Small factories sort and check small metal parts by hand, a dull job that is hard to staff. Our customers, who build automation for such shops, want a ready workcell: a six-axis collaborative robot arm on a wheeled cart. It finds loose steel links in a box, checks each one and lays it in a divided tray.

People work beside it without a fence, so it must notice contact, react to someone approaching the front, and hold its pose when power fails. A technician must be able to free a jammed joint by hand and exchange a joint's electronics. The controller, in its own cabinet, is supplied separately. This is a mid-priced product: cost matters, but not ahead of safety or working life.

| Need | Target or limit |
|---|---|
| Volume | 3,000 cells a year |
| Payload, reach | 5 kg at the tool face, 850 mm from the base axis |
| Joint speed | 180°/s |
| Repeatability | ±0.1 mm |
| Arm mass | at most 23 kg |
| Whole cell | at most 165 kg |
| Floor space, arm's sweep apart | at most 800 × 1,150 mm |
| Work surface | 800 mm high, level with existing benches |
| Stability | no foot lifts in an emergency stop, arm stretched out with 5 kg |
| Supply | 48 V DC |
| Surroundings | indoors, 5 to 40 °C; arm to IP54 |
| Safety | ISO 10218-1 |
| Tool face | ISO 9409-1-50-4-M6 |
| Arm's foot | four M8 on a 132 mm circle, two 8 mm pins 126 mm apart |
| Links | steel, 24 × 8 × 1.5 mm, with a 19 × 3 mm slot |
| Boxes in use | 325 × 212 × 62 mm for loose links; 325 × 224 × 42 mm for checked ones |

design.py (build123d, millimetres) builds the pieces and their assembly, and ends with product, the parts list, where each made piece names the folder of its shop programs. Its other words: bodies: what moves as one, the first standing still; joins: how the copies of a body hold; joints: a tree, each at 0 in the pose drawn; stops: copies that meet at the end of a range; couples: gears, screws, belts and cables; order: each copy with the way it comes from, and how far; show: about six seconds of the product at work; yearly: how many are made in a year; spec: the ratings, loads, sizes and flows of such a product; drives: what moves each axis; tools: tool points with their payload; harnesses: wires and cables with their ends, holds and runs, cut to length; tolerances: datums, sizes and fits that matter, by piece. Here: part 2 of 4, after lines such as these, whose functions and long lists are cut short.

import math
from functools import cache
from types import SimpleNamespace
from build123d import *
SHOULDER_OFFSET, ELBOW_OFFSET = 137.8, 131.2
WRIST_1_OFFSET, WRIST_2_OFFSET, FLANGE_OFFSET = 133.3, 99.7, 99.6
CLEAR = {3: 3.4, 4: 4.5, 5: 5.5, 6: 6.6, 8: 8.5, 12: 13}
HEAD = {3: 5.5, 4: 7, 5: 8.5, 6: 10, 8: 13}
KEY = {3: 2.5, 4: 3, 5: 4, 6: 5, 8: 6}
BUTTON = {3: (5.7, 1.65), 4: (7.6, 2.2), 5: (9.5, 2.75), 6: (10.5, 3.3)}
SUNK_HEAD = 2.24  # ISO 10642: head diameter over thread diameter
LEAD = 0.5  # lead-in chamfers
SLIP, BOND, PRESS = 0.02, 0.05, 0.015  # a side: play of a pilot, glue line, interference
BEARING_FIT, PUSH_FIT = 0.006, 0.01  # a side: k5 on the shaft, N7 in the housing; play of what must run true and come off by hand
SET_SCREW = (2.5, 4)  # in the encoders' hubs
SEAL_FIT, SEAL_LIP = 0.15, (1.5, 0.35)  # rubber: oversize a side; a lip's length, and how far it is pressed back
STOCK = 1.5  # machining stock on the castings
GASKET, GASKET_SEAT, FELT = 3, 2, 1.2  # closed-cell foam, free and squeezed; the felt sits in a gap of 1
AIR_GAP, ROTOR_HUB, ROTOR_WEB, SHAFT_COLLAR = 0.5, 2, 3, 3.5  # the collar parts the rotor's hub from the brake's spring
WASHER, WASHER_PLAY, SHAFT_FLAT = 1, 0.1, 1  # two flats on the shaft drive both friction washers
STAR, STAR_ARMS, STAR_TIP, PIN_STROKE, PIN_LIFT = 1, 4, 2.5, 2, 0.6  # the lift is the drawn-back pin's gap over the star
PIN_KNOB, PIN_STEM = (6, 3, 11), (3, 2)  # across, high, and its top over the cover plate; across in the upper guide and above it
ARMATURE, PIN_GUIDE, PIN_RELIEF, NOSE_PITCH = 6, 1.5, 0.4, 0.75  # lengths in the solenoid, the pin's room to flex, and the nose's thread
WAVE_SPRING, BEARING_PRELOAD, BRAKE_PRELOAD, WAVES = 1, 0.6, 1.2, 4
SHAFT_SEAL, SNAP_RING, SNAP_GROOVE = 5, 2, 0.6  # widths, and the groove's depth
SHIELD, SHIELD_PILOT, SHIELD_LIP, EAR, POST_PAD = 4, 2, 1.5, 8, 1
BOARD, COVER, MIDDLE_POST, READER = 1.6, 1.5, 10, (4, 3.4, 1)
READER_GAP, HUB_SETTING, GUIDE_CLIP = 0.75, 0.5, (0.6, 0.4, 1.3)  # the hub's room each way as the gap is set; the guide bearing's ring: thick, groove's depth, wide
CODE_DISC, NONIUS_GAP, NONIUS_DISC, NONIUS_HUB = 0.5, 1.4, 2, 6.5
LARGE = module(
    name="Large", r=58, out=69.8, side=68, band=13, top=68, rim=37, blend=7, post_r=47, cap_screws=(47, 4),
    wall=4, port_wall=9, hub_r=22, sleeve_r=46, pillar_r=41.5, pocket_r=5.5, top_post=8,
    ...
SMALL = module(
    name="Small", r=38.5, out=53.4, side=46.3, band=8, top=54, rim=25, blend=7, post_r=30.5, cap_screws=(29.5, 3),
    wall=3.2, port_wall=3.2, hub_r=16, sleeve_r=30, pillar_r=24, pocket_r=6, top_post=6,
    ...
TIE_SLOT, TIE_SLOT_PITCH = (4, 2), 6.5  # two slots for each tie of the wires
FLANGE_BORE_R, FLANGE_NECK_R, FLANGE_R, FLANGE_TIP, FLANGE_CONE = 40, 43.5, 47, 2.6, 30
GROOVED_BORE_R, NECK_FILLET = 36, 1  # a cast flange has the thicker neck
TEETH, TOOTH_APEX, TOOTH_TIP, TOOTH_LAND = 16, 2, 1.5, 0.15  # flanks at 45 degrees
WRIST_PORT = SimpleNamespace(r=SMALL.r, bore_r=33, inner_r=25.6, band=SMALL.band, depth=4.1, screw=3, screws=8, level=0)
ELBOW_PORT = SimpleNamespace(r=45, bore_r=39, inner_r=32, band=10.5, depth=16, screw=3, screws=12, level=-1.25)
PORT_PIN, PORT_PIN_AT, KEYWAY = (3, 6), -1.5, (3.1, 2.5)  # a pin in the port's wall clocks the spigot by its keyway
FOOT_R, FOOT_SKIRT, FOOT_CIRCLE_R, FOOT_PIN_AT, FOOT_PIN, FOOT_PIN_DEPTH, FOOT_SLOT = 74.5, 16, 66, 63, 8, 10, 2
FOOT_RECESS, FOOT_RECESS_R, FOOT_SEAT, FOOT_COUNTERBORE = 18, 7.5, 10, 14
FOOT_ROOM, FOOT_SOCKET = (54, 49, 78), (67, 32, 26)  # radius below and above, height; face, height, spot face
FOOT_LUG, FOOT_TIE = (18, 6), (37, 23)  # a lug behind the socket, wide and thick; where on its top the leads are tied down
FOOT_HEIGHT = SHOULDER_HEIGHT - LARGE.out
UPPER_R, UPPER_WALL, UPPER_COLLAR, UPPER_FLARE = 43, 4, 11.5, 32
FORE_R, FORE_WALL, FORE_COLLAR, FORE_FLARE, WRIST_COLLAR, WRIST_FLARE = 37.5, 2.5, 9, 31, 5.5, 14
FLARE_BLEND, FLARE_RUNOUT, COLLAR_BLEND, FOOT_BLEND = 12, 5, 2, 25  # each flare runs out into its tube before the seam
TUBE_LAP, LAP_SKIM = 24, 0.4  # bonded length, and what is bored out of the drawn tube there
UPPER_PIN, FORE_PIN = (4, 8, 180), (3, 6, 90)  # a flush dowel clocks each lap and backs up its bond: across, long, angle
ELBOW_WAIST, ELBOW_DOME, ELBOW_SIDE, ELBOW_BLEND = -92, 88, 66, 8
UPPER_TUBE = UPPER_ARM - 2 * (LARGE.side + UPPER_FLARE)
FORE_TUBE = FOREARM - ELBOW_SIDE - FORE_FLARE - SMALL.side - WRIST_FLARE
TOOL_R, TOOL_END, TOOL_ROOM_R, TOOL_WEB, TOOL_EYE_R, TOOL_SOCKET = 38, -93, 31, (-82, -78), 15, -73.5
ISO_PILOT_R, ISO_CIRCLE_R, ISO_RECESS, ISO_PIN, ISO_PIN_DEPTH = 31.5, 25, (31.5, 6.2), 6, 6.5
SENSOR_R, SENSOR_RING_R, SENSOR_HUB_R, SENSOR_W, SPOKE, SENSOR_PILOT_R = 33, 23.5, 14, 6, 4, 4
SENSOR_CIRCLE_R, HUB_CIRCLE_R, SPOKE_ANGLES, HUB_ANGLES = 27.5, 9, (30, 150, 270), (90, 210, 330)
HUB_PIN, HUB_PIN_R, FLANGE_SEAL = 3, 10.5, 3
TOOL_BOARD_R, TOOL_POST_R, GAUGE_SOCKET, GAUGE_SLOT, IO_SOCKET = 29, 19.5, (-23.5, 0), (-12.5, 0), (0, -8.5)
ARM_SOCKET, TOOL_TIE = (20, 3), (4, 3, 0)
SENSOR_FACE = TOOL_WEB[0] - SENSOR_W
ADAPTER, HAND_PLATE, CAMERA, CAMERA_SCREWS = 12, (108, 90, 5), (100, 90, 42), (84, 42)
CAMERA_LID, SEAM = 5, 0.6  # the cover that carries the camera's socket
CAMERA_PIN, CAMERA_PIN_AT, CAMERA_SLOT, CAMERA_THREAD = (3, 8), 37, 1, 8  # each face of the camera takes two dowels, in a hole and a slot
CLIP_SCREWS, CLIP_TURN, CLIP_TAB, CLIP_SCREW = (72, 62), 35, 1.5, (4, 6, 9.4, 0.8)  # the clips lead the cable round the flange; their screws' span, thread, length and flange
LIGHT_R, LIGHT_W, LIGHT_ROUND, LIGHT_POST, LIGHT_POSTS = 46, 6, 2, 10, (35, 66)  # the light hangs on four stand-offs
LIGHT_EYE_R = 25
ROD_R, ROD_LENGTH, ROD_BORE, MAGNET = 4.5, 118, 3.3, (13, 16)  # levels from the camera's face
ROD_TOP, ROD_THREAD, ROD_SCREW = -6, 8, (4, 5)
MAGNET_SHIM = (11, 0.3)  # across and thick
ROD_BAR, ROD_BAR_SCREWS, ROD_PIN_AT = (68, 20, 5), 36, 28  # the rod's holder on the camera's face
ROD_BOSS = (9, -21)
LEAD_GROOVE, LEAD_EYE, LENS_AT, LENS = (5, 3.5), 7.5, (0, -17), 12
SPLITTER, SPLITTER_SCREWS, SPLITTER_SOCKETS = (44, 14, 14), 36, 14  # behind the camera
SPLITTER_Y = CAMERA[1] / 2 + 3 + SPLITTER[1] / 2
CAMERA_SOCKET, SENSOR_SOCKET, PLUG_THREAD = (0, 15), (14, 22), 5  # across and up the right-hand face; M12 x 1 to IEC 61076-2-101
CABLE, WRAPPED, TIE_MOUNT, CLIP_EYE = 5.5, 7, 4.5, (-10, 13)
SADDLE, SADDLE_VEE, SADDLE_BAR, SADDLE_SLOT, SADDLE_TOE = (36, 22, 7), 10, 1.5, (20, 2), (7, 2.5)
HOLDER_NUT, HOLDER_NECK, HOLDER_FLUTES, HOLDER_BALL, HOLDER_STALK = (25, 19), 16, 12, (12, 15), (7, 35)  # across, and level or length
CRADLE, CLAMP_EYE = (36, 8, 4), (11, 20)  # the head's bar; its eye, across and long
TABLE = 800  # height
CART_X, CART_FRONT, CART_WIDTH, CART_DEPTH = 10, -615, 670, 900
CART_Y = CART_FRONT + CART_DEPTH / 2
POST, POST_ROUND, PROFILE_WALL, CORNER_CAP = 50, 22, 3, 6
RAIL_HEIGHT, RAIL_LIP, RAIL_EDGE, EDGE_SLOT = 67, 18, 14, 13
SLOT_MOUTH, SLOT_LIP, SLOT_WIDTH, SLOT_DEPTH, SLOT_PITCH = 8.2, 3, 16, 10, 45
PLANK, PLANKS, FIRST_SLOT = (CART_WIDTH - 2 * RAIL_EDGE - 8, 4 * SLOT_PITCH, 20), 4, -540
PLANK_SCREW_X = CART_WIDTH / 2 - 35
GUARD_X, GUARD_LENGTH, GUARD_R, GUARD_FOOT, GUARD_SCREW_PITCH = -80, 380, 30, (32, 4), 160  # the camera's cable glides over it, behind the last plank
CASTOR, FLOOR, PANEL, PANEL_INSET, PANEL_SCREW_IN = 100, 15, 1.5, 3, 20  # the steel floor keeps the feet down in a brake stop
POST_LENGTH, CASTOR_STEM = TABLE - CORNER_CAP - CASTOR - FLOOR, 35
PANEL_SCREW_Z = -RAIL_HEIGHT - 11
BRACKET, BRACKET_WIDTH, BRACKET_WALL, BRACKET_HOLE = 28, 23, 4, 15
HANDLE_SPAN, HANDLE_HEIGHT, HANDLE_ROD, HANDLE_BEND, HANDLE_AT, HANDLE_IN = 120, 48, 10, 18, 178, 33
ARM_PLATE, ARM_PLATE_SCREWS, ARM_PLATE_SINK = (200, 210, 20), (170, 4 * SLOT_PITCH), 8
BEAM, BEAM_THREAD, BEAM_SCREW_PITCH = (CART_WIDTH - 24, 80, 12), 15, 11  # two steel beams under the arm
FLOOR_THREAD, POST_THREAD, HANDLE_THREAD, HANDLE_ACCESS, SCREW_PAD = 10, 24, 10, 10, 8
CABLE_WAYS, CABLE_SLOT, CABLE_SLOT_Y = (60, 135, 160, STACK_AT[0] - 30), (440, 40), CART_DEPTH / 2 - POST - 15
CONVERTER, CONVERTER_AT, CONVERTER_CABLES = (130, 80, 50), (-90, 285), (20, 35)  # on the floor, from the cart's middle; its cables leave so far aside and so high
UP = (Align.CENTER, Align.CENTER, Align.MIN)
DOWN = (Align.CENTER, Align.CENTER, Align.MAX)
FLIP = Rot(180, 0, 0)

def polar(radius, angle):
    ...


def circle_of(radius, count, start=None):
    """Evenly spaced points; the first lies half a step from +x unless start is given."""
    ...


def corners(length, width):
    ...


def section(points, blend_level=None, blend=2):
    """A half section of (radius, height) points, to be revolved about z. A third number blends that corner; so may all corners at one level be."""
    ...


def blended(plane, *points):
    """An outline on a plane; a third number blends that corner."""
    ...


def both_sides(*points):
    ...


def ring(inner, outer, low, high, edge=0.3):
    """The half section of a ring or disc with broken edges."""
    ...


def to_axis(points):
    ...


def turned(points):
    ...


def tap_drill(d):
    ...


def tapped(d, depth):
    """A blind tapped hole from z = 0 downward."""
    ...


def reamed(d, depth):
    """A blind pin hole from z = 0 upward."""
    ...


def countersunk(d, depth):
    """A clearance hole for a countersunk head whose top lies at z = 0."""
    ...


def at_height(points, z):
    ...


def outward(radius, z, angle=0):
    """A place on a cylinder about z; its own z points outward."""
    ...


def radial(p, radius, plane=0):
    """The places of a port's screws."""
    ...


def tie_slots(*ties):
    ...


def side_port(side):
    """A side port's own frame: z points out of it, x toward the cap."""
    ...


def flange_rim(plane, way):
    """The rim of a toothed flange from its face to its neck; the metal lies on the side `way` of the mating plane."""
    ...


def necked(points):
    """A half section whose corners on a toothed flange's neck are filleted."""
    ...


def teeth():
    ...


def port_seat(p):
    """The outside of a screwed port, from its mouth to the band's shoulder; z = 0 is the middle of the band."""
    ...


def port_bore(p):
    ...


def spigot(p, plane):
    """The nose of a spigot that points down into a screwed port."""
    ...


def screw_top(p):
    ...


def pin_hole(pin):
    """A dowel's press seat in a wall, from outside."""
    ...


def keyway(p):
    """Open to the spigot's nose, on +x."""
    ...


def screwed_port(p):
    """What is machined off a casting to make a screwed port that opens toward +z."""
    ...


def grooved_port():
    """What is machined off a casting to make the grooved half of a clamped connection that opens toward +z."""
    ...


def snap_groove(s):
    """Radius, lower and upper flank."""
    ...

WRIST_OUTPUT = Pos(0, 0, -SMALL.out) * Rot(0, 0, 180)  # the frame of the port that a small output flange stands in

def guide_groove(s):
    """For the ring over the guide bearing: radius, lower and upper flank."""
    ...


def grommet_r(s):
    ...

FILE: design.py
def make_rotor(s):
    """Sold on its steel hub; a web carries the rim, which is back iron and magnets."""
    bore, outer, web = s.seat_r + SLIP, s.gap_r - AIR_GAP, (s.stack_0 + s.stack_1 - ROTOR_WEB) / 2
    with BuildPart() as part:
        revolve(section(ring(bore, s.seat_r + ROTOR_HUB, s.stack_0, s.rotor_seat)), Axis.Z)
        revolve(section(ring(bore, outer, web, web + ROTOR_WEB, 0)), Axis.Z)
        revolve(section(ring(outer - s.rotor_rim, outer, s.stack_0, s.stack_1)), Axis.Z)
    return part.part


def make_bearing_inner(bore, outside, width):
    height = (outside - bore) / 2
    with BuildPart() as part:
        revolve(section(ring(bore / 2, bore / 2 + 0.36 * height, 0, width)), Axis.Z)
        with Locations((0, 0, width / 2)):
            Torus((bore + outside) / 4, 0.28 * height + SLIP, mode=Mode.SUBTRACT)
    return part.part


def make_bearing_outer(bore, outside, width):
    """With the row of balls."""
    height = (outside - bore) / 2
    with BuildPart() as part:
        revolve(section(ring(outside / 2 - 0.36 * height, outside / 2, 0, width)), Axis.Z)
        with Locations((0, 0, width / 2)):
            Torus((bore + outside) / 4, 0.28 * height)
    return part.part


def make_shaft_seal(s):
    lip, seat, back = s.shaft_r, s.bearing_r, SHAFT_SEAL
    return turned([(lip, 0.5), (lip + 0.8, 0.5), (lip + 1.2, back - 1), (seat - 1, back - 1), (seat - 1, 0), (seat + SEAL_FIT, 0),
                   (seat + SEAL_FIT, back - LEAD), (seat - 0.3, back), (lip + 0.5, back), (lip, 1.2)])


def make_felt_ring(s):
    """Stretched on the cable tube; keeps the gear's grease out of the gap between it and the shaft."""
    return turned(ring(0.97 * s.tube_r, s.journal_r + 0.5, s.wave - FELT, s.wave, 0))


def make_o_ring(s):
    bore, cord = s.o_ring
    with BuildPart() as part:
        Torus((bore + cord) / 2, cord / 2)
    return part.part


def wave_spring(inner, outer, strip, preload):
    """One turn with a gap, at its free height: higher by its preload than the room that it sits in."""
    swing = (WAVE_SPRING + preload - strip) / 2
    with BuildPart() as part:
        for angle in range(30, 376, 15):
            with BuildSketch(Plane.XZ.rotated((0, 0, angle))):
                with Locations(((inner + outer) / 2, WAVE_SPRING / 2 + polar(swing, WAVES * angle)[0])):
                    Rectangle(outer - inner, strip)
        loft()
    return part.part


def make_bearing_spring(s):
    """235 N large and 100 N small, more than the wave generator's thrust of 190 and 65 N."""
    return wave_spring(s.bearing_r - 2.4, s.bearing_r - 0.4, s.bearing_strip, BEARING_PRELOAD)


def make_brake_spring(s):
    """140 N large and 40 N small. Between two keyed linings of friction 0.35 to 0.45 the star slips at 160 to 205 and 33 to 43 N m at the joint:
    more than the drive's peak, and less than the gear bears for a moment (369 and 70)."""
    return wave_spring(s.seat_r + 0.3, s.collar_r - 0.2, s.brake_strip, BRAKE_PRELOAD)


def make_friction_washer(s):
    bore = s.seat_r + WASHER_PLAY
    with BuildPart() as part:
        with BuildSketch():
            Circle(s.collar_r)
            Circle(bore, mode=Mode.SUBTRACT)
            with PolarLocations(bore, 2):
                Rectangle(2 * SHAFT_FLAT, bore)
        extrude(amount=WASHER)
    return part.part


def split_ring(inner, outer, thickness, gap):
    with BuildPart() as part:
        with BuildSketch():
            Circle(outer)
            Circle(inner, mode=Mode.SUBTRACT)
            with Locations((inner, 0)):
                Rectangle(8, gap, mode=Mode.SUBTRACT)
        extrude(amount=thickness)
    return part.part


def make_circlip(s):
    return split_ring(s.clip_r, s.seat_r + 2.5, s.clip_w, 2)


def make_snap_ring(s):
    """The front bearing's shoulder."""
    root = snap_groove(s)[0]
    return split_ring(root - SNAP_RING, root, s.clip_w, 6)


def make_guide_clip(s):
    """Keeps the guide bearing in the encoder's hub."""
    root, (thick, _, wide) = guide_groove(s)[0], GUIDE_CLIP
    return split_ring(root - wide, root, thick, 4)


def make_solenoid(s):
    """Screwed into the end shield, whose top is z = 0. The pin runs in a short guide at each end of the coil, and is free to flex elsewhere.
    On 48 V it pulls 4.5 N large and 1.7 N small at full stroke with the coil at 80 C, against springs of 2 and 1 N."""
    d, height = s.coil
    guide, upper, free, pole = s.pin / 2 + 0.05, PIN_STEM[0] / 2 + 0.05, s.pin / 2 + PIN_RELIEF, height - PIN_GUIDE
    room, floor = s.armature / 2 + 0.2, pole - ARMATURE - PIN_STROKE
    return turned([(free, -SHIELD), (s.nose / 2, -SHIELD), (s.nose / 2, 0), (d / 2, 0), (d / 2, height), (upper, height), (upper, pole), (room, pole), (room, floor),
                   (free, floor), (free, 1 + PIN_GUIDE), (guide, 1 + PIN_GUIDE), (guide, 1), (free, 1)])


def make_brake_pin(s):
    """Drawn back by its coil. Its spring drops it to the star in 2 ms and through it in 3.7; a gap between the arms passes in 4 at full speed.
    With the cap off, two fingers lift it by the knob."""
    r, pole, tip = s.pin / 2, s.coil[1] - PIN_GUIDE, s.star + STAR + PIN_LIFT - s.shield_top
    (across, high, over), (journal, stem) = PIN_KNOB, PIN_STEM
    neck, top = s.coil[1] + PIN_STROKE, s.cover + COVER + over - s.shield_top
    return turned(to_axis([(r - 0.2, tip), (r, tip + 0.2), (r, pole - ARMATURE), (s.armature / 2, pole - ARMATURE), (s.armature / 2, pole), (journal / 2, pole),
                           (journal / 2, neck), (stem / 2, neck + LEAD), (stem / 2, top - high), *ring(0, across / 2, top - high, top, LEAD)[:4]]))


def make_motor_code_ring(s):
    """Read by light, so that no magnet turns near the output's reader."""
    return turned(ring(*s.code_r, s.code_top - CODE_DISC, s.code_top, 0))


def ring_screw_place(s):
    return outward(s.tube_r - PUSH_FIT + SET_SCREW[1], s.nonius + (NONIUS_DISC + NONIUS_HUB) / 2, 152)


def make_output_code_ring(s):
    """Its master and nonius tracks face the reader on top of the board."""
    with BuildPart() as part:
        revolve(section(ring(s.tube_r, s.tube_r + SET_SCREW[1], s.nonius, s.tube_top)), Axis.Z)
        revolve(section(ring(s.tube_r + 1, s.nonius_r[1], s.nonius, s.nonius + NONIUS_DISC, 0)), Axis.Z)
        with Locations(ring_screw_place(s)):
            Cylinder(SET_SCREW[0] / 2, 2 * SET_SCREW[1] + 1, mode=Mode.SUBTRACT)
    return part.part


def make_encoder_reader():
    with BuildPart() as part:
        Box(*READER, align=DOWN)
    return part.part


def make_grommet(s):
    """Narrower than the cable tube, so that the wires bear on it and not on the tube."""
    r = grommet_r(s)
    return turned([(r - 1.5, -0.3), (r - 0.8, -1), (r + 0.8, -1), (r + 0.8, 0), (r, 0), (r, COVER), (r + 1.5, COVER), (r + 1.5, COVER + 1), (r - 0.5, COVER + 1), (r - 1.5, COVER)])


def post_thread(length):
    return min(7, length - 2.5)


def make_post(length, stud):
    """Hexagon spacer, M3 stud below and M3 thread above."""
    with BuildPart() as part:
        with BuildSketch():
            RegularPolygon(2.5, 6, major_radius=False)
        extrude(amount=length)
        Cylinder(1.5, stud, align=DOWN)
        with Locations((0, 0, length)):
            Cylinder(1.5, post_thread(length), align=DOWN, mode=Mode.SUBTRACT)
    return part.part


def make_nut():
    with BuildPart() as part:
        with BuildSketch():
            RegularPolygon(HEAD[3] / 2, 6, major_radius=False)
            Circle(1.5, mode=Mode.SUBTRACT)
        extrude(amount=2.4)
    return part.part


def make_screw(kind, d, length):
    r, tip = d / 2, min(0.12 * d, 0.6)
    if kind == "ISO4762":
        head, key = [(r, 0), (HEAD[d] / 2, 0), (HEAD[d] / 2, 0.9 * d), (0.45 * HEAD[d], d)], KEY[d]
    elif kind == "ISO7380":
        wide, high = BUTTON[d]
        head, key = [(r, 0), (wide / 2, 0), (wide / 2, 0.15 * high), (0.45 * wide, 0.4 * high), (0.24 * wide, high)], 0.8 * KEY[d]
    else:
        head, key = [(r, r - SUNK_HEAD * r), (SUNK_HEAD * r, 0)], 0.8 * KEY[d]
    with BuildPart() as part:
        revolve(section(to_axis([(r - tip, -length), (r, tip - length), *head])), Axis.Z)
        with BuildSketch(Plane.XY.offset(head[-1][1])):
            RegularPolygon(key / 2, 6, major_radius=False)
        extrude(amount=-0.4 * d, mode=Mode.SUBTRACT)
    return part.part


def make_set_screw(d, length):
    r, tip = d / 2, 0.12 * d
    with BuildPart() as part:
        revolve(section(to_axis([(r - tip, -length), (r, tip - length), (r, 0)])), Axis.Z)
        with BuildSketch():
            RegularPolygon(d / 4, 6, major_radius=False)
        extrude(amount=-0.4 * length, mode=Mode.SUBTRACT)
    return part.part


# ================================================================ foot, tubes, elbow
FOOT_SOCKET_PLACE = Pos(0, FOOT_SOCKET[0], FOOT_SOCKET[1]) * Rot(-90, 0, 0)


def foot_skin():
    return [(LARGE.r, FOOT_HEIGHT - LARGE.band / 2), (FOOT_R, FOOT_SKIRT, FOOT_BLEND), (FOOT_R, LEAD), (FOOT_R - LEAD, 0)]


def foot_room():
    below, above, height = FOOT_ROOM
    with BuildPart() as part:
        revolve(section(to_axis([(below, -STOCK), (above, height - 6), (GROOVED_BORE_R - STOCK, height), (GROOVED_BORE_R - STOCK, FOOT_HEIGHT + STOCK)]), height - 6, 5), Axis.Z)
        with BuildSketch(Plane.XY.offset(FOOT_TIE[1])):
            with Locations((0, below)):
                SlotCenterToCenter(2 * (below - FOOT_TIE[0]), FOOT_LUG[0], rotation=90)
        extrude(amount=-FOOT_LUG[1], mode=Mode.SUBTRACT)
    return part.part


def foot_tie_points():
    return [(side * TIE_SLOT_PITCH / 2, FOOT_TIE[0], FOOT_TIE[1] - FOOT_LUG[1]) for side in (-1, 1)]


def make_foot():
    with BuildPart() as part:
        revolve(section(to_axis([(LARGE.r, FOOT_HEIGHT), *foot_skin()])), Axis.Z)
        add(foot_room(), mode=Mode.SUBTRACT)
        with Locations((0, 0, FOOT_HEIGHT)):
            add(grooved_port(), mode=Mode.SUBTRACT)
        with BuildSketch(Plane.XY.offset(FOOT_RECESS)):  # square notches, their round corner about each bolt
            with PolarLocations(FOOT_CIRCLE_R + (20 - FOOT_RECESS_R) * math.sqrt(2), 4, 45):
                RectangleRounded(40, 40, FOOT_RECESS_R, rotation=45)
        extrude(amount=FOOT_HEIGHT, mode=Mode.SUBTRACT)
        with Locations(*at_height(circle_of(FOOT_CIRCLE_R, 4), FOOT_RECESS)):
            CounterBoreHole(CLEAR[8] / 2, FOOT_COUNTERBORE / 2, FOOT_RECESS - FOOT_SEAT)
        with Locations((FOOT_PIN_AT, 0)):
            add(reamed(FOOT_PIN, FOOT_PIN_DEPTH), mode=Mode.SUBTRACT)
        with BuildSketch():  # a slot for the second pin takes up the error of their pitch
            with Locations((-FOOT_PIN_AT, 0)):
                SlotCenterToCenter(FOOT_SLOT, FOOT_PIN)
        extrude(amount=FOOT_PIN_DEPTH, mode=Mode.SUBTRACT)
        with Locations(*foot_tie_points()):
            Cylinder(CLEAR[3] / 2, FOOT_LUG[1], align=UP, mode=Mode.SUBTRACT)
        with Locations(FOOT_SOCKET_PLACE):
            Cylinder(FOOT_SOCKET[2] / 2, 10, align=UP, mode=Mode.SUBTRACT)
            Cylinder(8, 20, align=DOWN, mode=Mode.SUBTRACT)
    return part.part


def tube_lap(radius, wall, shoulder):
    """The spigot that a tube is bonded on, from its tip back to the shoulder."""
    r = radius - wall + LAP_SKIM - BOND
    return [(r - LEAD, shoulder + TUBE_LAP), (r, shoulder + TUBE_LAP - LEAD), (r, shoulder), (radius, shoulder)]


def lap_pin_place(radius, pin, shoulder):
    return outward(radius, shoulder + TUBE_LAP / 2, pin[2])


def flared(radius, wall, shoulder, collar_r, collar):
    """The lap, and the blended cone from the tube out to the collar."""
    return [*tube_lap(radius, wall, shoulder), (radius, shoulder - FLARE_RUNOUT, FLARE_BLEND), (collar_r, collar, COLLAR_BLEND)]


def upper_end_flare():
    return [*flared(UPPER_R, UPPER_WALL, UPPER_FLARE, LARGE.branch_r, UPPER_COLLAR), (LARGE.branch_r, LARGE.band / 2)]


def upper_end_bore():
    return [(FLANGE_BORE_R, TOOTH_LAND), (FLANGE_BORE_R, 18), (UPPER_R - 2 * UPPER_WALL, 22), (UPPER_R - 2 * UPPER_WALL, UPPER_FLARE + TUBE_LAP)]


def make_upper_tube_end():
    with BuildPart() as part:
        revolve(necked([*flange_rim(0, 1), (FLANGE_NECK_R, LARGE.band / 2), *reversed(upper_end_flare()), *reversed(upper_end_bore())]), Axis.Z)
        add(teeth())
        with Locations(lap_pin_place(UPPER_R, UPPER_PIN, UPPER_FLARE)):
            add(pin_hole(UPPER_PIN), mode=Mode.SUBTRACT)
    return part.part


def lap_bore(bore, end, way):
    """The bored seat at a tube's end, from its mouth inward."""
    seat = bore + LAP_SKIM
    return [(seat + LEAD, end), (seat, end + way * LEAD), (seat, end + way * (TUBE_LAP + 1)), (bore, end + way * (TUBE_LAP + 2))]


def tube_pin_places(radius, length, pin):
    return [lap_pin_place(radius, pin, shoulder) for shoulder in (0, length - TUBE_LAP)]


def arm_tube(radius, wall, length, pin):
    bore = radius - wall
    with BuildPart() as part:
        revolve(section([(radius, 0), (radius, length), *lap_bore(bore, length, -1), *reversed(lap_bore(bore, 0, 1))]), Axis.Z)
        with Locations(*tube_pin_places(radius, length, pin)):
            Cylinder(pin[0] / 2, 4 * wall, mode=Mode.SUBTRACT)
    return part.part


def make_upper_tube():
    return arm_tube(UPPER_R, UPPER_WALL, UPPER_TUBE, UPPER_PIN)


def make_forearm_tube():
    return arm_tube(FORE_R, FORE_WALL, FORE_TUBE, FORE_PIN)


def fore_end_nose(p, collar_r):
    return [*spigot(p, 0), (p.bore_r - SLIP, p.band / 2), (collar_r, p.band / 2)]


def fore_end_flare(collar_r, collar, flare):
    return flared(FORE_R, FORE_WALL, flare, collar_r, collar)


def fore_end(p, collar_r, collar, flare):
    with BuildPart() as part:
        revolve(section([(p.inner_r, -p.depth), *fore_end_nose(p, collar_r), *reversed(fore_end_flare(collar_r, collar, flare)), *fore_end_bore(p, flare)]), Axis.Z)
        with Locations(*radial(p, p.inner_r - 1)):
            Cylinder(p.screw / 2, 10, align=UP, mode=Mode.SUBTRACT)
        add(keyway(p), mode=Mode.SUBTRACT)
        with Locations(lap_pin_place(FORE_R, FORE_PIN, flare)):
            add(pin_hole(FORE_PIN), mode=Mode.SUBTRACT)
    return part.part


def fore_end_bore(p, flare):
    r = FORE_R - 2 * FORE_WALL
    return [(r, flare + TUBE_LAP), (r, flare - 2), (p.inner_r, flare - 7)]


FORE_ROOT = (ELBOW_PORT, ELBOW_PORT.r, FORE_COLLAR, FORE_FLARE)
FORE_TIP = (WRIST_PORT, SMALL.r, WRIST_COLLAR, WRIST_FLARE)


def make_forearm_root():
    return fore_end(*FORE_ROOT)


def make_forearm_tip():
    return fore_end(*FORE_TIP)


ELBOW_PORT_PLACE = Pos(0, 0, -ELBOW_OFFSET) * side_port(ELBOW_SIDE)


def elbow_body(wall, top, reach):
    """The elbow's skin, or with a wall its room: a barrel that closes in a dome, and the forearm's branch."""
    r, dome = LARGE.r - wall, ELBOW_DOME - wall
    with BuildPart() as part:
        with BuildSketch(Plane.XZ):
            with BuildLine():
                EllipticalCenterArc((0, ELBOW_WAIST), r, dome, start_angle=180, arc_size=90)
                Polyline((0, ELBOW_WAIST - dome), (0, top), (-r, top), (-r, ELBOW_WAIST))
            make_face()
        revolve(axis=Axis.Z)
        with Locations(Pos(0, 0, -ELBOW_OFFSET) * Rot(0, 90, 0)):
            Cylinder(ELBOW_PORT.r - wall, reach, align=UP)
        if not wall:
            fillet(part.edges().filter_by(GeomType.BSPLINE), ELBOW_BLEND)
    return part.part


def elbow_skin():
    return elbow_body(0, 25 - LARGE.out, ELBOW_SIDE + 25)


def elbow_room():
    with BuildPart() as part:
        add(elbow_body(LARGE.wall, -LARGE.out - LARGE.band / 2 - LARGE.port_wall, ELBOW_SIDE - ELBOW_PORT.depth - 3))
        with Locations((0, 0, 25 - LARGE.out)):
            Cylinder(GROOVED_BORE_R - STOCK, 45, align=DOWN)
        with Locations(ELBOW_PORT_PLACE * Pos(0, 0, 25)):
            Cylinder(ELBOW_PORT.bore_r - STOCK, 50, align=DOWN)
    return part.part


def make_elbow():
    with BuildPart() as part:
        add(elbow_skin())
        with Locations((0, 0, -LARGE.out)):
            add(grooved_port(), mode=Mode.SUBTRACT)
        with Locations(ELBOW_PORT_PLACE):
            add(screwed_port(ELBOW_PORT), mode=Mode.SUBTRACT)
        add(elbow_room(), mode=Mode.SUBTRACT)
    return part.part


# ================================================================ tool flange with its force sensor
TOOL_SOCKET_PLACE = Pos(0, 0.5 - TOOL_R, TOOL_SOCKET) * Rot(90, 0, 0)


def shifted(points, z):
    return [(r, level + z) for r, level in points]


def tool_nose():
    return [(TOOL_R - 2, TOOL_END), (TOOL_R, TOOL_END + 2), (TOOL_R, -SMALL.out - SMALL.band / 2)]


def tool_board_room():
    return [*shifted(port_bore(WRIST_PORT)[:3], -SMALL.out), (TOOL_ROOM_R, -SMALL.out - WRIST_PORT.depth), (TOOL_ROOM_R, TOOL_WEB[1]), (TOOL_EYE_R, TOOL_WEB[1])]


def tool_sensor_room():
    return [(SENSOR_R + LEAD, TOOL_END), (SENSOR_R, TOOL_END + LEAD), (SENSOR_R, TOOL_WEB[0]), (TOOL_EYE_R, TOOL_WEB[0])]


def tool_post_points():
    return [polar(TOOL_POST_R, angle) for angle in HUB_ANGLES]


def hub_points():
    return [polar(HUB_CIRCLE_R, angle) for angle in HUB_ANGLES]


def hub_pin_points():
    return [polar(HUB_PIN_R, angle) for angle in SPOKE_ANGLES]


def make_tool_housing():
    with BuildPart() as part:
        seat = shifted(port_seat(WRIST_PORT)[:2], -SMALL.out)
        revolve(section([*tool_nose(), *reversed(seat), *tool_board_room(), *reversed(tool_sensor_room())]), Axis.Z)
        with Locations(*radial(WRIST_PORT, screw_top(WRIST_PORT), -SMALL.out)):
            add(countersunk(WRIST_PORT.screw, 5), mode=Mode.SUBTRACT)
        with Locations(WRIST_OUTPUT * outward(screw_top(WRIST_PORT), PORT_PIN_AT)):
            add(pin_hole(PORT_PIN), mode=Mode.SUBTRACT)
        with Locations(*at_height(circle_of(SENSOR_CIRCLE_R, 6, 0), TOOL_WEB[0])):
            Cylinder(CLEAR[3] / 2, 5, align=UP, mode=Mode.SUBTRACT)
        with Locations(*at_height(tool_post_points(), TOOL_WEB[0])):
            Cylinder(1.5, 5, align=UP, mode=Mode.SUBTRACT)
        with Locations(TOOL_SOCKET_PLACE):
            Cylinder(4, 8, align=DOWN, mode=Mode.SUBTRACT)
            Cylinder(5.5, 2, align=UP, mode=Mode.SUBTRACT)
    return part.part


def sensor_windows():
    with BuildSketch() as sketch:
        Circle(SENSOR_RING_R - 0.5)
        Circle(SENSOR_HUB_R, mode=Mode.SUBTRACT)
        with PolarLocations(SENSOR_HUB_R, len(SPOKE_ANGLES), SPOKE_ANGLES[0]):
            Rectangle(SENSOR_RING_R, SPOKE, mode=Mode.SUBTRACT)
        fillet([v for v in sketch.vertices() if abs(v.Y) > 1], 2.7)
    return sketch.sketch

def make_sensor_body():
    """A hub on three gauged spokes in a ring."""
    top = TOOL_WEB[0]
    with BuildPart() as part:
        revolve(section(ring(SENSOR_PILOT_R, SENSOR_R - SLIP, SENSOR_FACE, top)), Axis.Z)
        with Locations((0, 0, top)):
            Cylinder(SENSOR_RING_R, 1, align=DOWN, mode=Mode.SUBTRACT)
        extrude(sensor_windows(), amount=-FLANGE_OFFSET, mode=Mode.SUBTRACT)
        with Locations(*at_height(circle_of(SENSOR_CIRCLE_R, 6, 0), top)):
            Hole(1.5)
        with Locations(*at_height(hub_points(), top)):
            Hole(CLEAR[4] / 2)
        with Locations(*at_height(hub_pin_points(), top)):
            Hole(HUB_PIN / 2 + PUSH_FIT)
    return part.part


def make_gauge_foil():
    with BuildPart() as part:
        with BuildSketch():
            Circle(5)
            with PolarLocations(11, len(SPOKE_ANGLES), SPOKE_ANGLES[0]):
                Rectangle(22, SPOKE - 1)
        extrude(amount=0.3)
    return part.part


def iso_flange_back():
    pilot, back = SENSOR_PILOT_R - SLIP, SENSOR_FACE - 0.5
    return [(pilot - LEAD, SENSOR_FACE + 3), (pilot, SENSOR_FACE + 3 - LEAD), (pilot, SENSOR_FACE), (SENSOR_HUB_R, SENSOR_FACE), (SENSOR_HUB_R + 0.5, back), (ISO_PILOT_R, back)]


def iso_flange_rim():
    return [(ISO_PILOT_R - LEAD, -FLANGE_OFFSET), (ISO_PILOT_R, LEAD - FLANGE_OFFSET)]


def iso_flange_recess():
    r, depth = ISO_RECESS[0] / 2, ISO_RECESS[1]
    return [(r + LEAD, -FLANGE_OFFSET), (r, LEAD - FLANGE_OFFSET), (r, depth - FLANGE_OFFSET), (0, depth - FLANGE_OFFSET)]


def make_tool_flange():
    """ISO 9409-1-50-4-M6. Three pins carry its torque to the sensor's hub; it stands clear of the sensor's ring."""
    with BuildPart() as part:
        revolve(section([*iso_flange_rim(), *reversed(iso_flange_back()), (0, SENSOR_FACE + 3), *reversed(iso_flange_recess())]), Axis.Z)
        with Locations(*at_height(circle_of(ISO_CIRCLE_R, 4), SENSOR_FACE)):
            Hole(3)
        with Locations(*at_height(hub_points(), SENSOR_FACE)):
            Hole(2)
        with Locations(*at_height(hub_pin_points(), SENSOR_FACE)):
            Hole(HUB_PIN / 2 - 0.01)
        with Locations((0, -ISO_CIRCLE_R, -FLANGE_OFFSET)):
            add(reamed(ISO_PIN, ISO_PIN_DEPTH), mode=Mode.SUBTRACT)
    return part.part


FLANGE_SEAL_RING = (ISO_PILOT_R - SEAL_FIT, SENSOR_R + SEAL_FIT, SENSOR_FACE - FLANGE_SEAL, SENSOR_FACE)


def make_flange_seal():
    """Soft enough to take no load off the sensor."""
    return turned(ring(*FLANGE_SEAL_RING, 0))


def make_round_socket(thread, tail, collar, barrel, length):
    """A panel socket: its thread points down from the collar, its barrel up."""
    return turned(to_axis([(thread / 2, -tail), (thread / 2, 0), (collar / 2, 0), (collar / 2, 2), (barrel / 2, 2), (barrel / 2, length)]))


def make_tool_board():
    with BuildPart() as part:
        with BuildSketch():
            Circle(TOOL_BOARD_R)
            with Locations((0, -TOOL_BOARD_R)):  # notch for the tool socket's leads
                RectangleRounded(13, 24, 2, mode=Mode.SUBTRACT)
            with Locations(GAUGE_SLOT):
                RectangleRounded(7, 11, 1.5, mode=Mode.SUBTRACT)
            with Locations(*tool_post_points()):
                Circle(1.6, mode=Mode.SUBTRACT)
            add(tie_slots(TOOL_TIE), mode=Mode.SUBTRACT)
        extrude(amount=BOARD)
    return part.part


# ================================================================ hand and cable dress
def adapter_outside():
    pilot = ISO_RECESS[0] / 2 - SLIP
    return [(pilot - LEAD, 3), (pilot, 3 - LEAD), (pilot, 0), (ISO_PILOT_R - LEAD, 0), (ISO_PILOT_R, -LEAD), (ISO_PILOT_R, -ADAPTER)]


def make_hand_adapter():
    """Mates with ISO 9409-1-50-4-M6."""
    with BuildPart() as part:
        revolve(section(to_axis(adapter_outside())), Axis.Z)
        with Locations(*circle_of(ISO_CIRCLE_R, 4)):
            Hole(CLEAR[6] / 2)
        with Locations((0, -ISO_CIRCLE_R)):
            Hole(ISO_PIN / 2 - PRESS)
    return part.part


def splitter_points(span):
    return [(side * span / 2, SPLITTER_Y) for side in (-1, 1)]


def clip_points():
    return corners(*CLIP_SCREWS)[:1:-1]


def camera_pin_points():
    return circle_of(CAMERA_PIN_AT, 2, 0)


def hand_plate_plan():
    with BuildSketch() as sketch:
        with Locations(((HAND_PLATE[0] - CAMERA[0]) / 2, 0)):
            Rectangle(*HAND_PLATE[:2])
        Rectangle(SPLITTER[0] + 2, SPLITTER_Y + SPLITTER[1] / 2, align=(Align.CENTER, Align.MIN))
        fillet(sketch.vertices(), 3)
        with Locations(*corners(*CAMERA_SCREWS)):
            Circle(CLEAR[4] / 2, mode=Mode.SUBTRACT)
    return sketch.sketch


def make_hand_plate():
    with BuildPart() as part:
        extrude(hand_plate_plan(), amount=HAND_PLATE[2])
        with Locations(*splitter_points(SPLITTER_SCREWS)):
            Hole(1.5)
        with Locations(*clip_points()):
            Hole(CLIP_SCREW[0] / 2)
        with Locations(*camera_pin_points()):
            Hole(CAMERA_PIN[0] / 2 - PRESS)
        with Locations(*(place * FLIP for place in at_height(circle_of(ISO_CIRCLE_R, 4), 0))):
            add(countersunk(6, 8), mode=Mode.SUBTRACT)
    return part.part


def make_dowel(d, length):
    return turned(ring(0, d / 2, 0, length, d / 10))


def light_points():
    return corners(*LIGHT_POSTS)


def rod_bar_points():
    return circle_of(ROD_BAR_SCREWS / 2, 2, 0)


def rod_pin_points():
    return circle_of(ROD_PIN_AT, 2, 0)


def camera_threads():
    """Place and size: for the hand plate above, for the rod's holder and the light below."""
    return [*((place, 4) for place in at_height(corners(*CAMERA_SCREWS), CAMERA[2])),
            *((place * FLIP, d) for d, points in ((4, rod_bar_points()), (3, light_points())) for place in at_height(points, 0))]


def plug_place(size, socket):
    return Pos(size[0] / 2, *socket) * Rot(0, 90, 0)


def make_camera():
    with BuildPart() as part:
        with BuildSketch():
            RectangleRounded(*CAMERA[:2], 3)
        extrude(amount=CAMERA[2])
        chamfer(part.edges().group_by(Axis.Z)[0], 1)
        with BuildSketch(Plane.YZ.offset(CAMERA[0] / 2 - CAMERA_LID)):
            with Locations((0, CAMERA[2] / 2)):
                Rectangle(*CAMERA[1:])
                RectangleRounded(CAMERA[1] - 2 * SEAM, CAMERA[2] - 2 * SEAM, 1, mode=Mode.SUBTRACT)
        extrude(amount=SEAM, mode=Mode.SUBTRACT)
        for place, d in camera_threads():
            with Locations(place):
                Cylinder(d / 2, CAMERA_THREAD, align=DOWN, mode=Mode.SUBTRACT)
        for level, (hole, slot) in ((0, rod_pin_points()), (CAMERA[2], camera_pin_points())):
            with BuildSketch(Plane.XY.offset(level)):
                with Locations(hole):
                    Circle(CAMERA_PIN[0] / 2 + PUSH_FIT)
                with Locations(slot):
                    SlotCenterToCenter(CAMERA_SLOT, CAMERA_PIN[0] + 2 * PUSH_FIT)
            extrude(amount=CAMERA_PIN[1] / 2 + 1, both=True, mode=Mode.SUBTRACT)
        with Locations(plug_place(CAMERA, CAMERA_SOCKET)):
            Hole(6, PLUG_THREAD + 1)
        with Locations(LENS_AT):
            Cylinder(LENS / 2, 2, align=UP, mode=Mode.SUBTRACT)
    return part.part


def rod_bar_plan():
    with BuildSketch() as sketch:
        SlotOverall(*ROD_BAR[:2])
    return sketch.sketch


ROD_SCREW_PLACE = outward(ROD_R - SLIP + ROD_SCREW[1], (ROD_BOSS[1] + ROD_TOP) / 2, 90)


def make_rod_holder():
    """Screwed and dowelled to the camera's face. The magnet's plug passes its eye, and the lead lies in its groove."""
    boss_r, boss_end = ROD_BOSS
    with BuildPart() as part:
        extrude(rod_bar_plan(), amount=-ROD_BAR[2])
        Cylinder(boss_r, -boss_end, align=DOWN)
        revolve(section(to_axis([(ROD_R + LEAD, boss_end), (ROD_R, boss_end + LEAD), (ROD_R, ROD_TOP), (LEAD_EYE / 2, ROD_TOP), (LEAD_EYE / 2, 0)])), Axis.Z, mode=Mode.SUBTRACT)
        Box(LEAD_GROOVE[0], ROD_BAR[1], LEAD_GROOVE[1], align=(Align.CENTER, Align.MIN, Align.MAX), mode=Mode.SUBTRACT)
        with Locations(*(place * FLIP for place in at_height(rod_bar_points(), -ROD_BAR[2]))):
            add(countersunk(4, 6), mode=Mode.SUBTRACT)
        with Locations(*rod_pin_points()):
            Hole(CAMERA_PIN[0] / 2 - PRESS)
        with Locations(ROD_SCREW_PLACE):
            Cylinder(ROD_SCREW[0] / 2, 2 * ROD_SCREW[1] + 2, mode=Mode.SUBTRACT)
    return part.part


def make_splitter():
    """Hangs under the hand plate, its two sockets downward."""
    with BuildPart() as part:
        with BuildSketch():
            with Locations((0, SPLITTER_Y)):
                RectangleRounded(*SPLITTER[:2], 3)
            with Locations(*splitter_points(SPLITTER_SCREWS)):
                Circle(CLEAR[3] / 2, mode=Mode.SUBTRACT)
        extrude(amount=SPLITTER[2])
        with Locations(*splitter_points(SPLITTER_SOCKETS)):  # M5 x 0.5 to IEC 61076-2-105
            Cylinder(2.5, PLUG_THREAD, align=UP, mode=Mode.SUBTRACT)
    return part.part


def make_ring_light():
    with BuildPart() as part:
        revolve(section(ring(LIGHT_EYE_R, LIGHT_R, -LIGHT_POST - LIGHT_W, -LIGHT_POST, 0)), Axis.Z)
        fillet(part.edges().filter_by(GeomType.CIRCLE), LIGHT_ROUND)
        with Locations(*light_points()):
            Hole(CLEAR[3] / 2)
    return part.part


def rod_shank():
    r, end = ROD_R - SLIP, ROD_BOSS[1] - 1
    return [(r - LEAD, ROD_TOP), (r, ROD_TOP - LEAD), (r, end), (ROD_R, end - LEAD)]


def make_pick_rod():
    """The magnet is screwed in on the bench, its lead loose in the bore; the rod then goes into its holder without turning."""
    bore, thread_end = ROD_BORE / 2, ROD_THREAD - ROD_LENGTH
    return turned([*rod_shank(), (ROD_R, -ROD_LENGTH), (2, -ROD_LENGTH), (2, thread_end), (bore, thread_end), (bore, ROD_TOP - 1), (bore + 1, ROD_TOP)])


def make_magnet():
    r, length = MAGNET[0] / 2, MAGNET[1]
    return turned(to_axis([(2, 6), (2, 0), (r - 1, 0), (r, -1), (r, 1 - length), (r - 1, -length)]))


def make_magnet_shim():
    """A non-magnetic gap on the poles, so that their remanence lets go of a link when the coil is switched off."""
    with BuildPart() as part:
        Cylinder(MAGNET_SHIM[0] / 2, MAGNET_SHIM[1], align=DOWN)
    return part.part


def make_round_plug(d, length):
    """A moulded cable plug on its socket: coupling nut, grip and bend relief."""
    r = d / 2
    return turned(to_axis([(6, -PLUG_THREAD), (6, 3), (r, 3), (r, 14), (r - 1.5, 14), (r - 1.5, 16), (r - 0.5, 17), (r - 0.5, 0.7 * length), (r - 2.5, length)]))


TOOL_PLUG_ELBOW = Pos(0, 0, 14.5) * Rot(0, -90, 0)


def make_tool_plug():
    with BuildPart() as part:
        Cylinder(5, 20, align=UP)
        Cylinder(4, 5, align=UP, mode=Mode.SUBTRACT)
        with Locations(TOOL_PLUG_ELBOW):
            Cone(4.5, 3.2, 20, align=UP)
    return part.part


def make_cable_clip():
    """A stand-off clip: the screw stands on z, the cable runs along x."""
    with BuildPart() as part:
        with BuildSketch(Plane.YZ):
            with Locations(CLIP_EYE):
                Circle(WRAPPED / 2 + CLIP_TAB)
                Rectangle(2 * CLIP_TAB, CLIP_EYE[1], align=(Align.CENTER, Align.MAX))
            with Locations((-2.5, CLIP_TAB / 2)):
                Rectangle(15, CLIP_TAB)
            with Locations(CLIP_EYE):
                Circle(WRAPPED / 2, mode=Mode.SUBTRACT)
        extrude(amount=4.5, both=True)
        Hole(CLEAR[4] / 2)
    return part.part


def make_clip_screw():
    """ISO 7380-2. At 0.5 N m its flange presses the clip's tab with 12 MPa."""
    d, length, across, thick = CLIP_SCREW
    with BuildPart() as part:
        Cylinder(across / 2, thick, align=UP)
        add(make_screw("ISO7380", d, length))
    return part.part


def saddle_level(strap):
    """From the link's axis to the root of the saddle's vee."""
    return strap.radius / math.cos(math.radians(SADDLE_VEE))


def strap_outline(strap, out):
    """Taut round the link and over the saddle's bar; `out` further out."""
    r, corner = strap.radius, Vector(SADDLE[1] / 2, saddle_level(strap) + SADDLE_BAR)
    leaves = math.degrees(math.atan2(corner.Y, corner.X) - math.acos(r / corner.length))
    (y, z), edge = polar(r + out, leaves), corner.X + out * math.tan(math.radians(90 - leaves) / 2)
    with BuildSketch(Plane.YZ) as sketch:
        with BuildLine():
            Polyline((y, z), (edge, corner.Y + out), (-edge, corner.Y + out), (-y, z))
            ThreePointArc((-y, z), (0, -r - out), (y, z))
        make_face()
    return sketch.sketch


def make_strap(strap):
    """About x, through the saddle on +z. On a housing it dips under the side branch."""
    r, half = strap.radius, strap.width / 2
    run = [(0, -2 * r), (0, polar(r, strap.branch - strap.flat)[0]), (strap.dip, r - 3), (strap.dip, 2 * r)]
    with BuildPart() as part:
        with BuildSketch(Plane.XZ.rotated((-strap.branch, 0, 0))):
            Polygon(*((x + half, z) for x, z in run), *((x - half, z) for x, z in reversed(run)), align=None)
        extrude(amount=2 * r, both=True)
        extrude(strap_outline(strap, SADDLE_SLOT[1]), amount=2 * r, both=True, mode=Mode.INTERSECT)
        extrude(strap_outline(strap, 0), amount=2 * r, both=True, mode=Mode.SUBTRACT)
    return part.part


def make_holder_saddle():
    """Its vee lies along x on the link; the threaded neck is the ball's lower seat."""
    length, width, height = SADDLE
    drop = width / 2 * math.tan(math.radians(SADDLE_VEE))
    with BuildPart() as part:
        with BuildSketch(Plane.YZ):
            Polygon((0, 0), (width / 2, -drop), (width / 2, height), (-width / 2, height), (-width / 2, -drop), align=None)
        extrude(amount=length / 2, both=True)
        fillet(part.edges().filter_by(Axis.Z), 4)
        chamfer(part.edges().group_by(Axis.Z)[-1], 2)
        toe, lift = SADDLE_TOE  # both ends stand clear of a tube's flare
        extrude(blended(Plane.XZ, *both_sides((length / 2 - 2 * toe, -lift), (length / 2 + toe, 2 * lift), (length / 2 + toe, 2 * height))), amount=width, both=True, mode=Mode.INTERSECT)
        with Locations((0, 0, SADDLE_BAR)):
            Box(SADDLE_SLOT[0], width, SADDLE_SLOT[1], align=UP, mode=Mode.SUBTRACT)
        with Locations((0, 0, height)):
            Cylinder(HOLDER_NECK / 2, HOLDER_BALL[1] - 1 - height, align=UP)
        with Locations((0, 0, HOLDER_BALL[1])):
            Sphere(HOLDER_BALL[0] / 2, mode=Mode.SUBTRACT)
    return part.part


def make_holder_nut():
    """Screwed down on the saddle's neck, it locks the ball."""
    (across, top), (ball, level) = HOLDER_NUT, HOLDER_BALL
    low, mouth = SADDLE[2] + 0.5, ball / 2 - 0.5
    with BuildPart() as part:
        revolve(section([(HOLDER_NECK / 2, low), (across / 2, low), (across / 2, top, 4), (mouth + 2, top), (mouth, level + 2), (mouth, level), (HOLDER_NECK / 2, level)]), Axis.Z)
        with Locations((0, 0, level)):
            Sphere(ball / 2, mode=Mode.SUBTRACT)
        with PolarLocations(across / 2 + 1, HOLDER_FLUTES, 15):
            Cylinder(1.8, top, align=UP, mode=Mode.SUBTRACT)
    return part.part


def make_holder_clamp(bore, bar_turn=0):
    """From the ball's middle up to the head, whose eye lies along x."""
    (d, length), (across, eye) = HOLDER_STALK, CLAMP_EYE
    with BuildPart() as part:
        Sphere(HOLDER_BALL[0] / 2)
        Cylinder(d / 2, length - across / 2, align=UP)
        with BuildSketch(Plane.XY.offset(length - across / 2 + 1)):
            SlotOverall(*CRADLE[:2], rotation=bar_turn)
        extrude(amount=-CRADLE[2])
        with Locations(Pos(0, 0, length) * Rot(0, -90, 0)):
            add(turned(ring(bore / 2, across / 2, -eye / 2, eye / 2, 0.8)))
    return part.part


def make_tie_mount(foot):
    """Self-adhesive; the cable runs along x."""
    with BuildPart() as part:
        Box(foot, foot, 1.5, align=UP)
        Box(9, 6, TIE_MOUNT, align=UP)
        with Locations((0, 0, 1.5)):
            Box(5, 8, 1.8, align=UP, mode=Mode.SUBTRACT)
    return part.part


def make_barrel_tie_mount(foot, radius, turn=0):
    """Its bed of glue takes the curve of a barrel, whose axis the cable crosses at that angle."""
    with BuildPart() as part:
        add(make_tie_mount(foot))
        extrude(part.faces().sort_by(Axis.Z)[0], amount=1.5)
        with Locations(Pos(0, 0, -radius) * Rot(0, 0, -turn) * Rot(0, 90, 0)):
            Cylinder(radius, 2 * foot, mode=Mode.SUBTRACT)
    return part.part


# ================================================================ cart
END_RAIL, SIDE_RAIL, BRACKET_IN = CART_WIDTH - 2 * POST, CART_DEPTH - 2 * POST, 30
RAIL_TOP = SLOT_DEPTH + PROFILE_WALL  # solid, for the handles' screws
PLANK_YS = [FIRST_SLOT + 1.5 * SLOT_PITCH + k * PLANK[1] for k in range(PLANKS)]
PLANK_SCREWS = corners(2 * PLANK_SCREW_X, 3 * SLOT_PITCH)
POST_POINTS = corners(CART_WIDTH - POST, CART_DEPTH - POST)
POST_SCREW_Z = TABLE - RAIL_HEIGHT - BRACKET_HOLE - CASTOR - FLOOR


def t_slot():
    """An 8 mm slot for M6 slot nuts that opens toward +y at the origin."""
    with BuildSketch() as sketch:
        Polygon((-SLOT_MOUTH / 2 - 1.5, 1), (-SLOT_MOUTH / 2, -0.5), (-SLOT_MOUTH / 2, -SLOT_LIP - 1), (SLOT_MOUTH / 2, -SLOT_LIP - 1), (SLOT_MOUTH / 2, -0.5), (SLOT_MOUTH / 2 + 1.5, 1), align=None)
        with Locations((0, -(SLOT_LIP + SLOT_DEPTH) / 2)):
            RectangleRounded(SLOT_WIDTH, SLOT_DEPTH - SLOT_LIP, 0.5)
    return sketch.sketch


def block(x0, x1, y0, y1, radius=1.0):
    with BuildSketch() as sketch:
        with Locations(((x0 + x1) / 2, (y0 + y1) / 2)):
            RectangleRounded(x1 - x0, y1 - y0, radius)
    return sketch.sketch


def plank_section():
    _, width, height = PLANK
    with BuildSketch() as sketch:
        add(block(-width / 2, width / 2, -height, 0, 0.5))
        with GridLocations(SLOT_PITCH, 0, 4, 1):
            add(t_slot(), mode=Mode.SUBTRACT)
        with GridLocations(SLOT_PITCH, 0, 3, 1):
            add(block(-11.5, 11.5, PROFILE_WALL - height, -PROFILE_WALL), mode=Mode.SUBTRACT)
        with GridLocations(width - 14.5, 0, 2, 1):
            add(block(-4.25, 4.25, PROFILE_WALL - height, -PROFILE_WALL), mode=Mode.SUBTRACT)
    return sketch.sketch


def make_plank():
    with BuildPart() as part:
        extrude(Plane.YZ * plank_section(), amount=PLANK[0] / 2, both=True)
        with Locations(*PLANK_SCREWS):
            Hole(CLEAR[4] / 2)
    return part.part


def arm_screw_points():
    """In either of the two planks that the arm's plate lies on."""
    return [(x - CART_X, y - PLANK_YS[-1]) for x, y in corners(*ARM_PLATE_SCREWS)[:2]]


def guard_screw_points():
    """In the floor of a plank's last slot."""
    return [(GUARD_X - CART_X + k * GUARD_SCREW_PITCH, 1.5 * SLOT_PITCH) for k in (-1, 0, 1)]


def guard_section():
    """In the plank's frame: a nose that falls away from the plank's top, and a foot under the plank."""
    edge, under, (reach, thick) = PLANK[1] / 2, -PLANK[2], GUARD_FOOT
    with BuildSketch() as sketch:
        with Locations((edge, -GUARD_R)):
            Circle(GUARD_R)
            Circle(GUARD_R - thick, mode=Mode.SUBTRACT)
            with Locations((0, -GUARD_R / 2)):
                Rectangle(2 * GUARD_R, 2 * GUARD_R, align=(Align.MIN, Align.MIN), mode=Mode.INTERSECT)
        fillet(sketch.vertices().group_by(Axis.Y)[0], 1.5)
        Polygon((edge - reach, under), (edge - reach, under - thick), (edge + thick, under - thick), (edge + thick, -2), (edge, -2), (edge, under), align=None)
    return sketch.sketch


def make_edge_guard():
    with BuildPart() as part:
        extrude(Plane.YZ.offset(GUARD_X - CART_X) * guard_section(), amount=GUARD_LENGTH / 2, both=True)
        with Locations(*guard_screw_points()):
            Hole(CLEAR[6] / 2)  # wide on the M5 screws, as the plastic grows more than the plank
    return part.part


def make_rear_plank():
    with BuildPart() as part:
        add(make_plank())
        with Locations(*arm_screw_points()):
            Hole(CLEAR[6] / 2)
        with Locations(*guard_screw_points()):
            Hole(2.5)
    return part.part


BEAM_SCREWS_IN = [BRACKET_IN + side * BEAM_SCREW_PITCH / 2 for side in (-1, 1)]


def beam_plan():
    """Seen from the front; y = 0 is the planks' underside. A tongue at each end reaches under the side rail."""
    length, height, _ = BEAM
    with BuildSketch() as sketch:
        Rectangle(END_RAIL - 6, height, align=(Align.CENTER, Align.MAX))
        with Locations((0, -height)):
            Rectangle(length, height + PLANK[2] - RAIL_HEIGHT, align=(Align.CENTER, Align.MIN))
        fillet(sketch.vertices(), 2)
    return sketch.sketch


def beam_thread_places():
    return [Pos(side * ARM_PLATE_SCREWS[0] / 2 - CART_X, 0, BEAM[2] / 2) * Rot(-90, 0, 0) for side in (-1, 1)]


def beam_screw_places():
    return [Pos(side * (CART_WIDTH / 2 - inward), -BEAM[1], BEAM[2] / 2) * Rot(90, 0, 0) for side in (-1, 1) for inward in BEAM_SCREWS_IN]


def make_cross_beam():
    """The arm's plate is bolted to it through the planks."""
    with BuildPart() as part:
        extrude(beam_plan(), amount=BEAM[2])
        with Locations(*beam_thread_places()):
            add(tapped(6, BEAM_THREAD), mode=Mode.SUBTRACT)
        with Locations(*beam_screw_places()):
            Hole(CLEAR[6] / 2)
    return part.part


def rail_section(ledge):
    """The outer face lies at 0; a lip below takes the panel. Side rails have a ledge for the planks, end rails a slot."""
    wall, lip = PROFILE_WALL, PANEL_INSET + PANEL
    with BuildSketch() as sketch:
        add(block(0, POST, -RAIL_HEIGHT, 0))
        add(block(lip, lip + 5, -RAIL_HEIGHT - RAIL_LIP, 2 - RAIL_HEIGHT))
        if ledge:
            add(block(RAIL_EDGE, 2 * POST, -PLANK[2], 5), mode=Mode.SUBTRACT)
            add(block(wall, RAIL_EDGE - wall, -PLANK[2] - 2, -wall), mode=Mode.SUBTRACT)
        else:
            with Locations((EDGE_SLOT, 0)):
                add(t_slot(), mode=Mode.SUBTRACT)
        add(block(wall, POST - wall, 5 - RAIL_HEIGHT, -PLANK[2] - 5 if ledge else -RAIL_TOP), mode=Mode.SUBTRACT)
        add(block(BRACKET_IN - 10, BRACKET_IN + 10, 1 - RAIL_HEIGHT, SCREW_PAD - RAIL_HEIGHT))
    return sketch.sketch


def rail_bracket_points(length):
    return [(way * (length / 2 - BRACKET_HOLE), BRACKET_IN, -RAIL_HEIGHT) for way in (-1, 1)]


def panel_screw_xs(length):
    return [way * (length / 2 - PANEL_SCREW_IN) for way in (-1, 1)]


def rail(length, ledge):
    with BuildPart() as part:
        extrude(Plane.YZ * rail_section(ledge), amount=length / 2, both=True)
        with Locations(*rail_bracket_points(length)):
            Cylinder(3, SCREW_PAD, align=UP, mode=Mode.SUBTRACT)
        with Locations(*((x, 0, PANEL_SCREW_Z) for x in panel_screw_xs(length))):
            Cylinder(2.5, POST, rotation=(90, 0, 0), mode=Mode.SUBTRACT)
    return part.part


def make_front_rail():
    return rail(END_RAIL, False)


def handle_points():
    return [(i * HANDLE_AT + j * HANDLE_SPAN / 2, HANDLE_IN) for i in (-1, 1) for j in (-1, 1)]


def make_rear_rail():
    with BuildPart() as part:
        add(rail(END_RAIL, False))
        with Locations(*handle_points()):
            Hole(CLEAR[5] / 2)
        with Locations(*at_height(handle_points(), -RAIL_HEIGHT)):
            Cylinder(HANDLE_ACCESS / 2, SCREW_PAD, align=UP, mode=Mode.SUBTRACT)
    return part.part


def ledge_points():
    """The planks' screws, for the rail laid either way round."""
    return [(way * (y + dy - CART_Y), CART_WIDTH / 2 - PLANK_SCREW_X, -PLANK[2]) for way in (-1, 1) for y in PLANK_YS for _, dy in PLANK_SCREWS[1:3]]


def rail_beam_points():
    """The cross beams' screws, for the rail laid either way round."""
    return [(way * (side * ARM_PLATE_SCREWS[1] / 2 - CART_Y), inward, -RAIL_HEIGHT) for way in (-1, 1) for side in (-1, 1) for inward in BEAM_SCREWS_IN]


def make_side_rail():
    with BuildPart() as part:
        add(rail(SIDE_RAIL, True))
        with Locations(*ledge_points()):
            Hole(2, 8)
        with Locations(*rail_beam_points()):
            Cylinder(3, SCREW_PAD, align=UP, mode=Mode.SUBTRACT)
    return part.part


def post_outline(inset=0):
    """The round corner points toward +x +y."""
    with BuildSketch() as sketch:
        Rectangle(POST - 2 * inset, POST - 2 * inset)
        fillet(sketch.vertices().sort_by(Axis((0, 0, 0), (1, 1, 0)))[:3], 1)
        fillet(sketch.vertices().sort_by(Axis((0, 0, 0), (1, 1, 0)))[-1], POST_ROUND - inset)
    return sketch.sketch


def post_section():
    half = POST / 2
    slots = (Pos(EDGE_SLOT - half, half), Pos(half, EDGE_SLOT - half) * Rot(0, 0, -90))
    with BuildSketch() as sketch:
        add(post_outline())
        add(post_outline(PROFILE_WALL + 1), mode=Mode.SUBTRACT)
        Circle(9)
        with Locations((-2.5, -2.5)):
            Rectangle(56, PROFILE_WALL, rotation=45)
        with Locations((SCREW_PAD / 2 + 1 - half, half - BRACKET_IN), Pos(half - BRACKET_IN, SCREW_PAD / 2 + 1 - half) * Rot(0, 0, 90)):
            RectangleRounded(SCREW_PAD - 2, 12, 1)
        with Locations(*slots):
            add(block(-12, 11, -SLOT_DEPTH - 2.5, -1))
            add(t_slot(), mode=Mode.SUBTRACT)
        Circle(tap_drill(12) / 2, mode=Mode.SUBTRACT)
    return sketch.sketch


def post_screw_places():
    along = POST / 2 - BRACKET_IN
    return [Pos(-POST / 2, along, POST_SCREW_Z) * Rot(0, -90, 0), Pos(along, -POST / 2, POST_SCREW_Z) * Rot(90, 0, 0)]


def make_corner_post():
    with BuildPart() as part:
        extrude(post_section(), amount=POST_LENGTH)
        Cylinder(6, POST_THREAD, align=UP, mode=Mode.SUBTRACT)
        with Locations(*post_screw_places()):
            Cylinder(3, SCREW_PAD, align=DOWN, mode=Mode.SUBTRACT)
    return part.part


def make_corner_cap():
    with BuildPart() as part:
        extrude(post_outline(), amount=CORNER_CAP)
        chamfer(part.edges().group_by(Axis.Z)[-1], 0.8)
        with Locations(*((0, 0, -4 * k) for k in range(3))):  # barbs
            Cone(tap_drill(12) / 2 - 0.6, tap_drill(12) / 2 + 0.4, 4, align=DOWN)
    return part.part


def cart_sides():
    """Each side's length, and its frame on the cart's middle: x along it, y inward from the outer face."""
    return [(length, Rot(0, 0, turn) * Pos(0, -across / 2, 0)) for turn, length, across in
            ((0, END_RAIL, CART_DEPTH), (180, END_RAIL, CART_DEPTH), (90, SIDE_RAIL, CART_WIDTH), (270, SIDE_RAIL, CART_WIDTH))]


def floor_plan():
    with BuildSketch() as sketch:
        RectangleRounded(CART_WIDTH, CART_DEPTH, POST_ROUND)
        for length, side in cart_sides():
            with Locations(side):
                Rectangle(length, 2 * (PANEL_INSET + PANEL), mode=Mode.SUBTRACT)
        with Locations((0, CABLE_SLOT_Y)):
            SlotOverall(*CABLE_SLOT, mode=Mode.SUBTRACT)
    return sketch.sketch


def floor_screw_places():
    return [side * Pos(x, PANEL_INSET + PANEL, FLOOR / 2) * Rot(90, 0, 0) for length, side in cart_sides() for x in panel_screw_xs(length)]


def make_floor():
    with BuildPart() as part:
        extrude(floor_plan(), amount=FLOOR)
        with Locations(*POST_POINTS):
            Hole(CLEAR[12] / 2)
        with Locations(CONVERTER_AT), GridLocations(CONVERTER_EARS, 0, 2, 1):
            Hole(3)
        with Locations(*floor_screw_places()):
            add(tapped(5, FLOOR_THREAD), mode=Mode.SUBTRACT)
    return part.part


def make_floor_grommet():
    """Lines the slot that the cables leave by; their plugs pass it."""
    length, width = CABLE_SLOT
    with BuildPart() as part:
        for grow, low, high, mode in ((2, -2, 0, Mode.ADD), (0, 0, FLOOR, Mode.ADD), (8, FLOOR, FLOOR + 2, Mode.ADD), (-4, -2, FLOOR + 2, Mode.SUBTRACT)):
            with BuildSketch(Plane.XY.offset(low)):
                SlotOverall(length + grow, width + grow)
            extrude(amount=high - low, mode=mode)
    return part.part


def panel_points(length):
    return [(x, y) for x in panel_screw_xs(length) for y in (FLOOR / 2, TABLE + PANEL_SCREW_Z - CASTOR)]
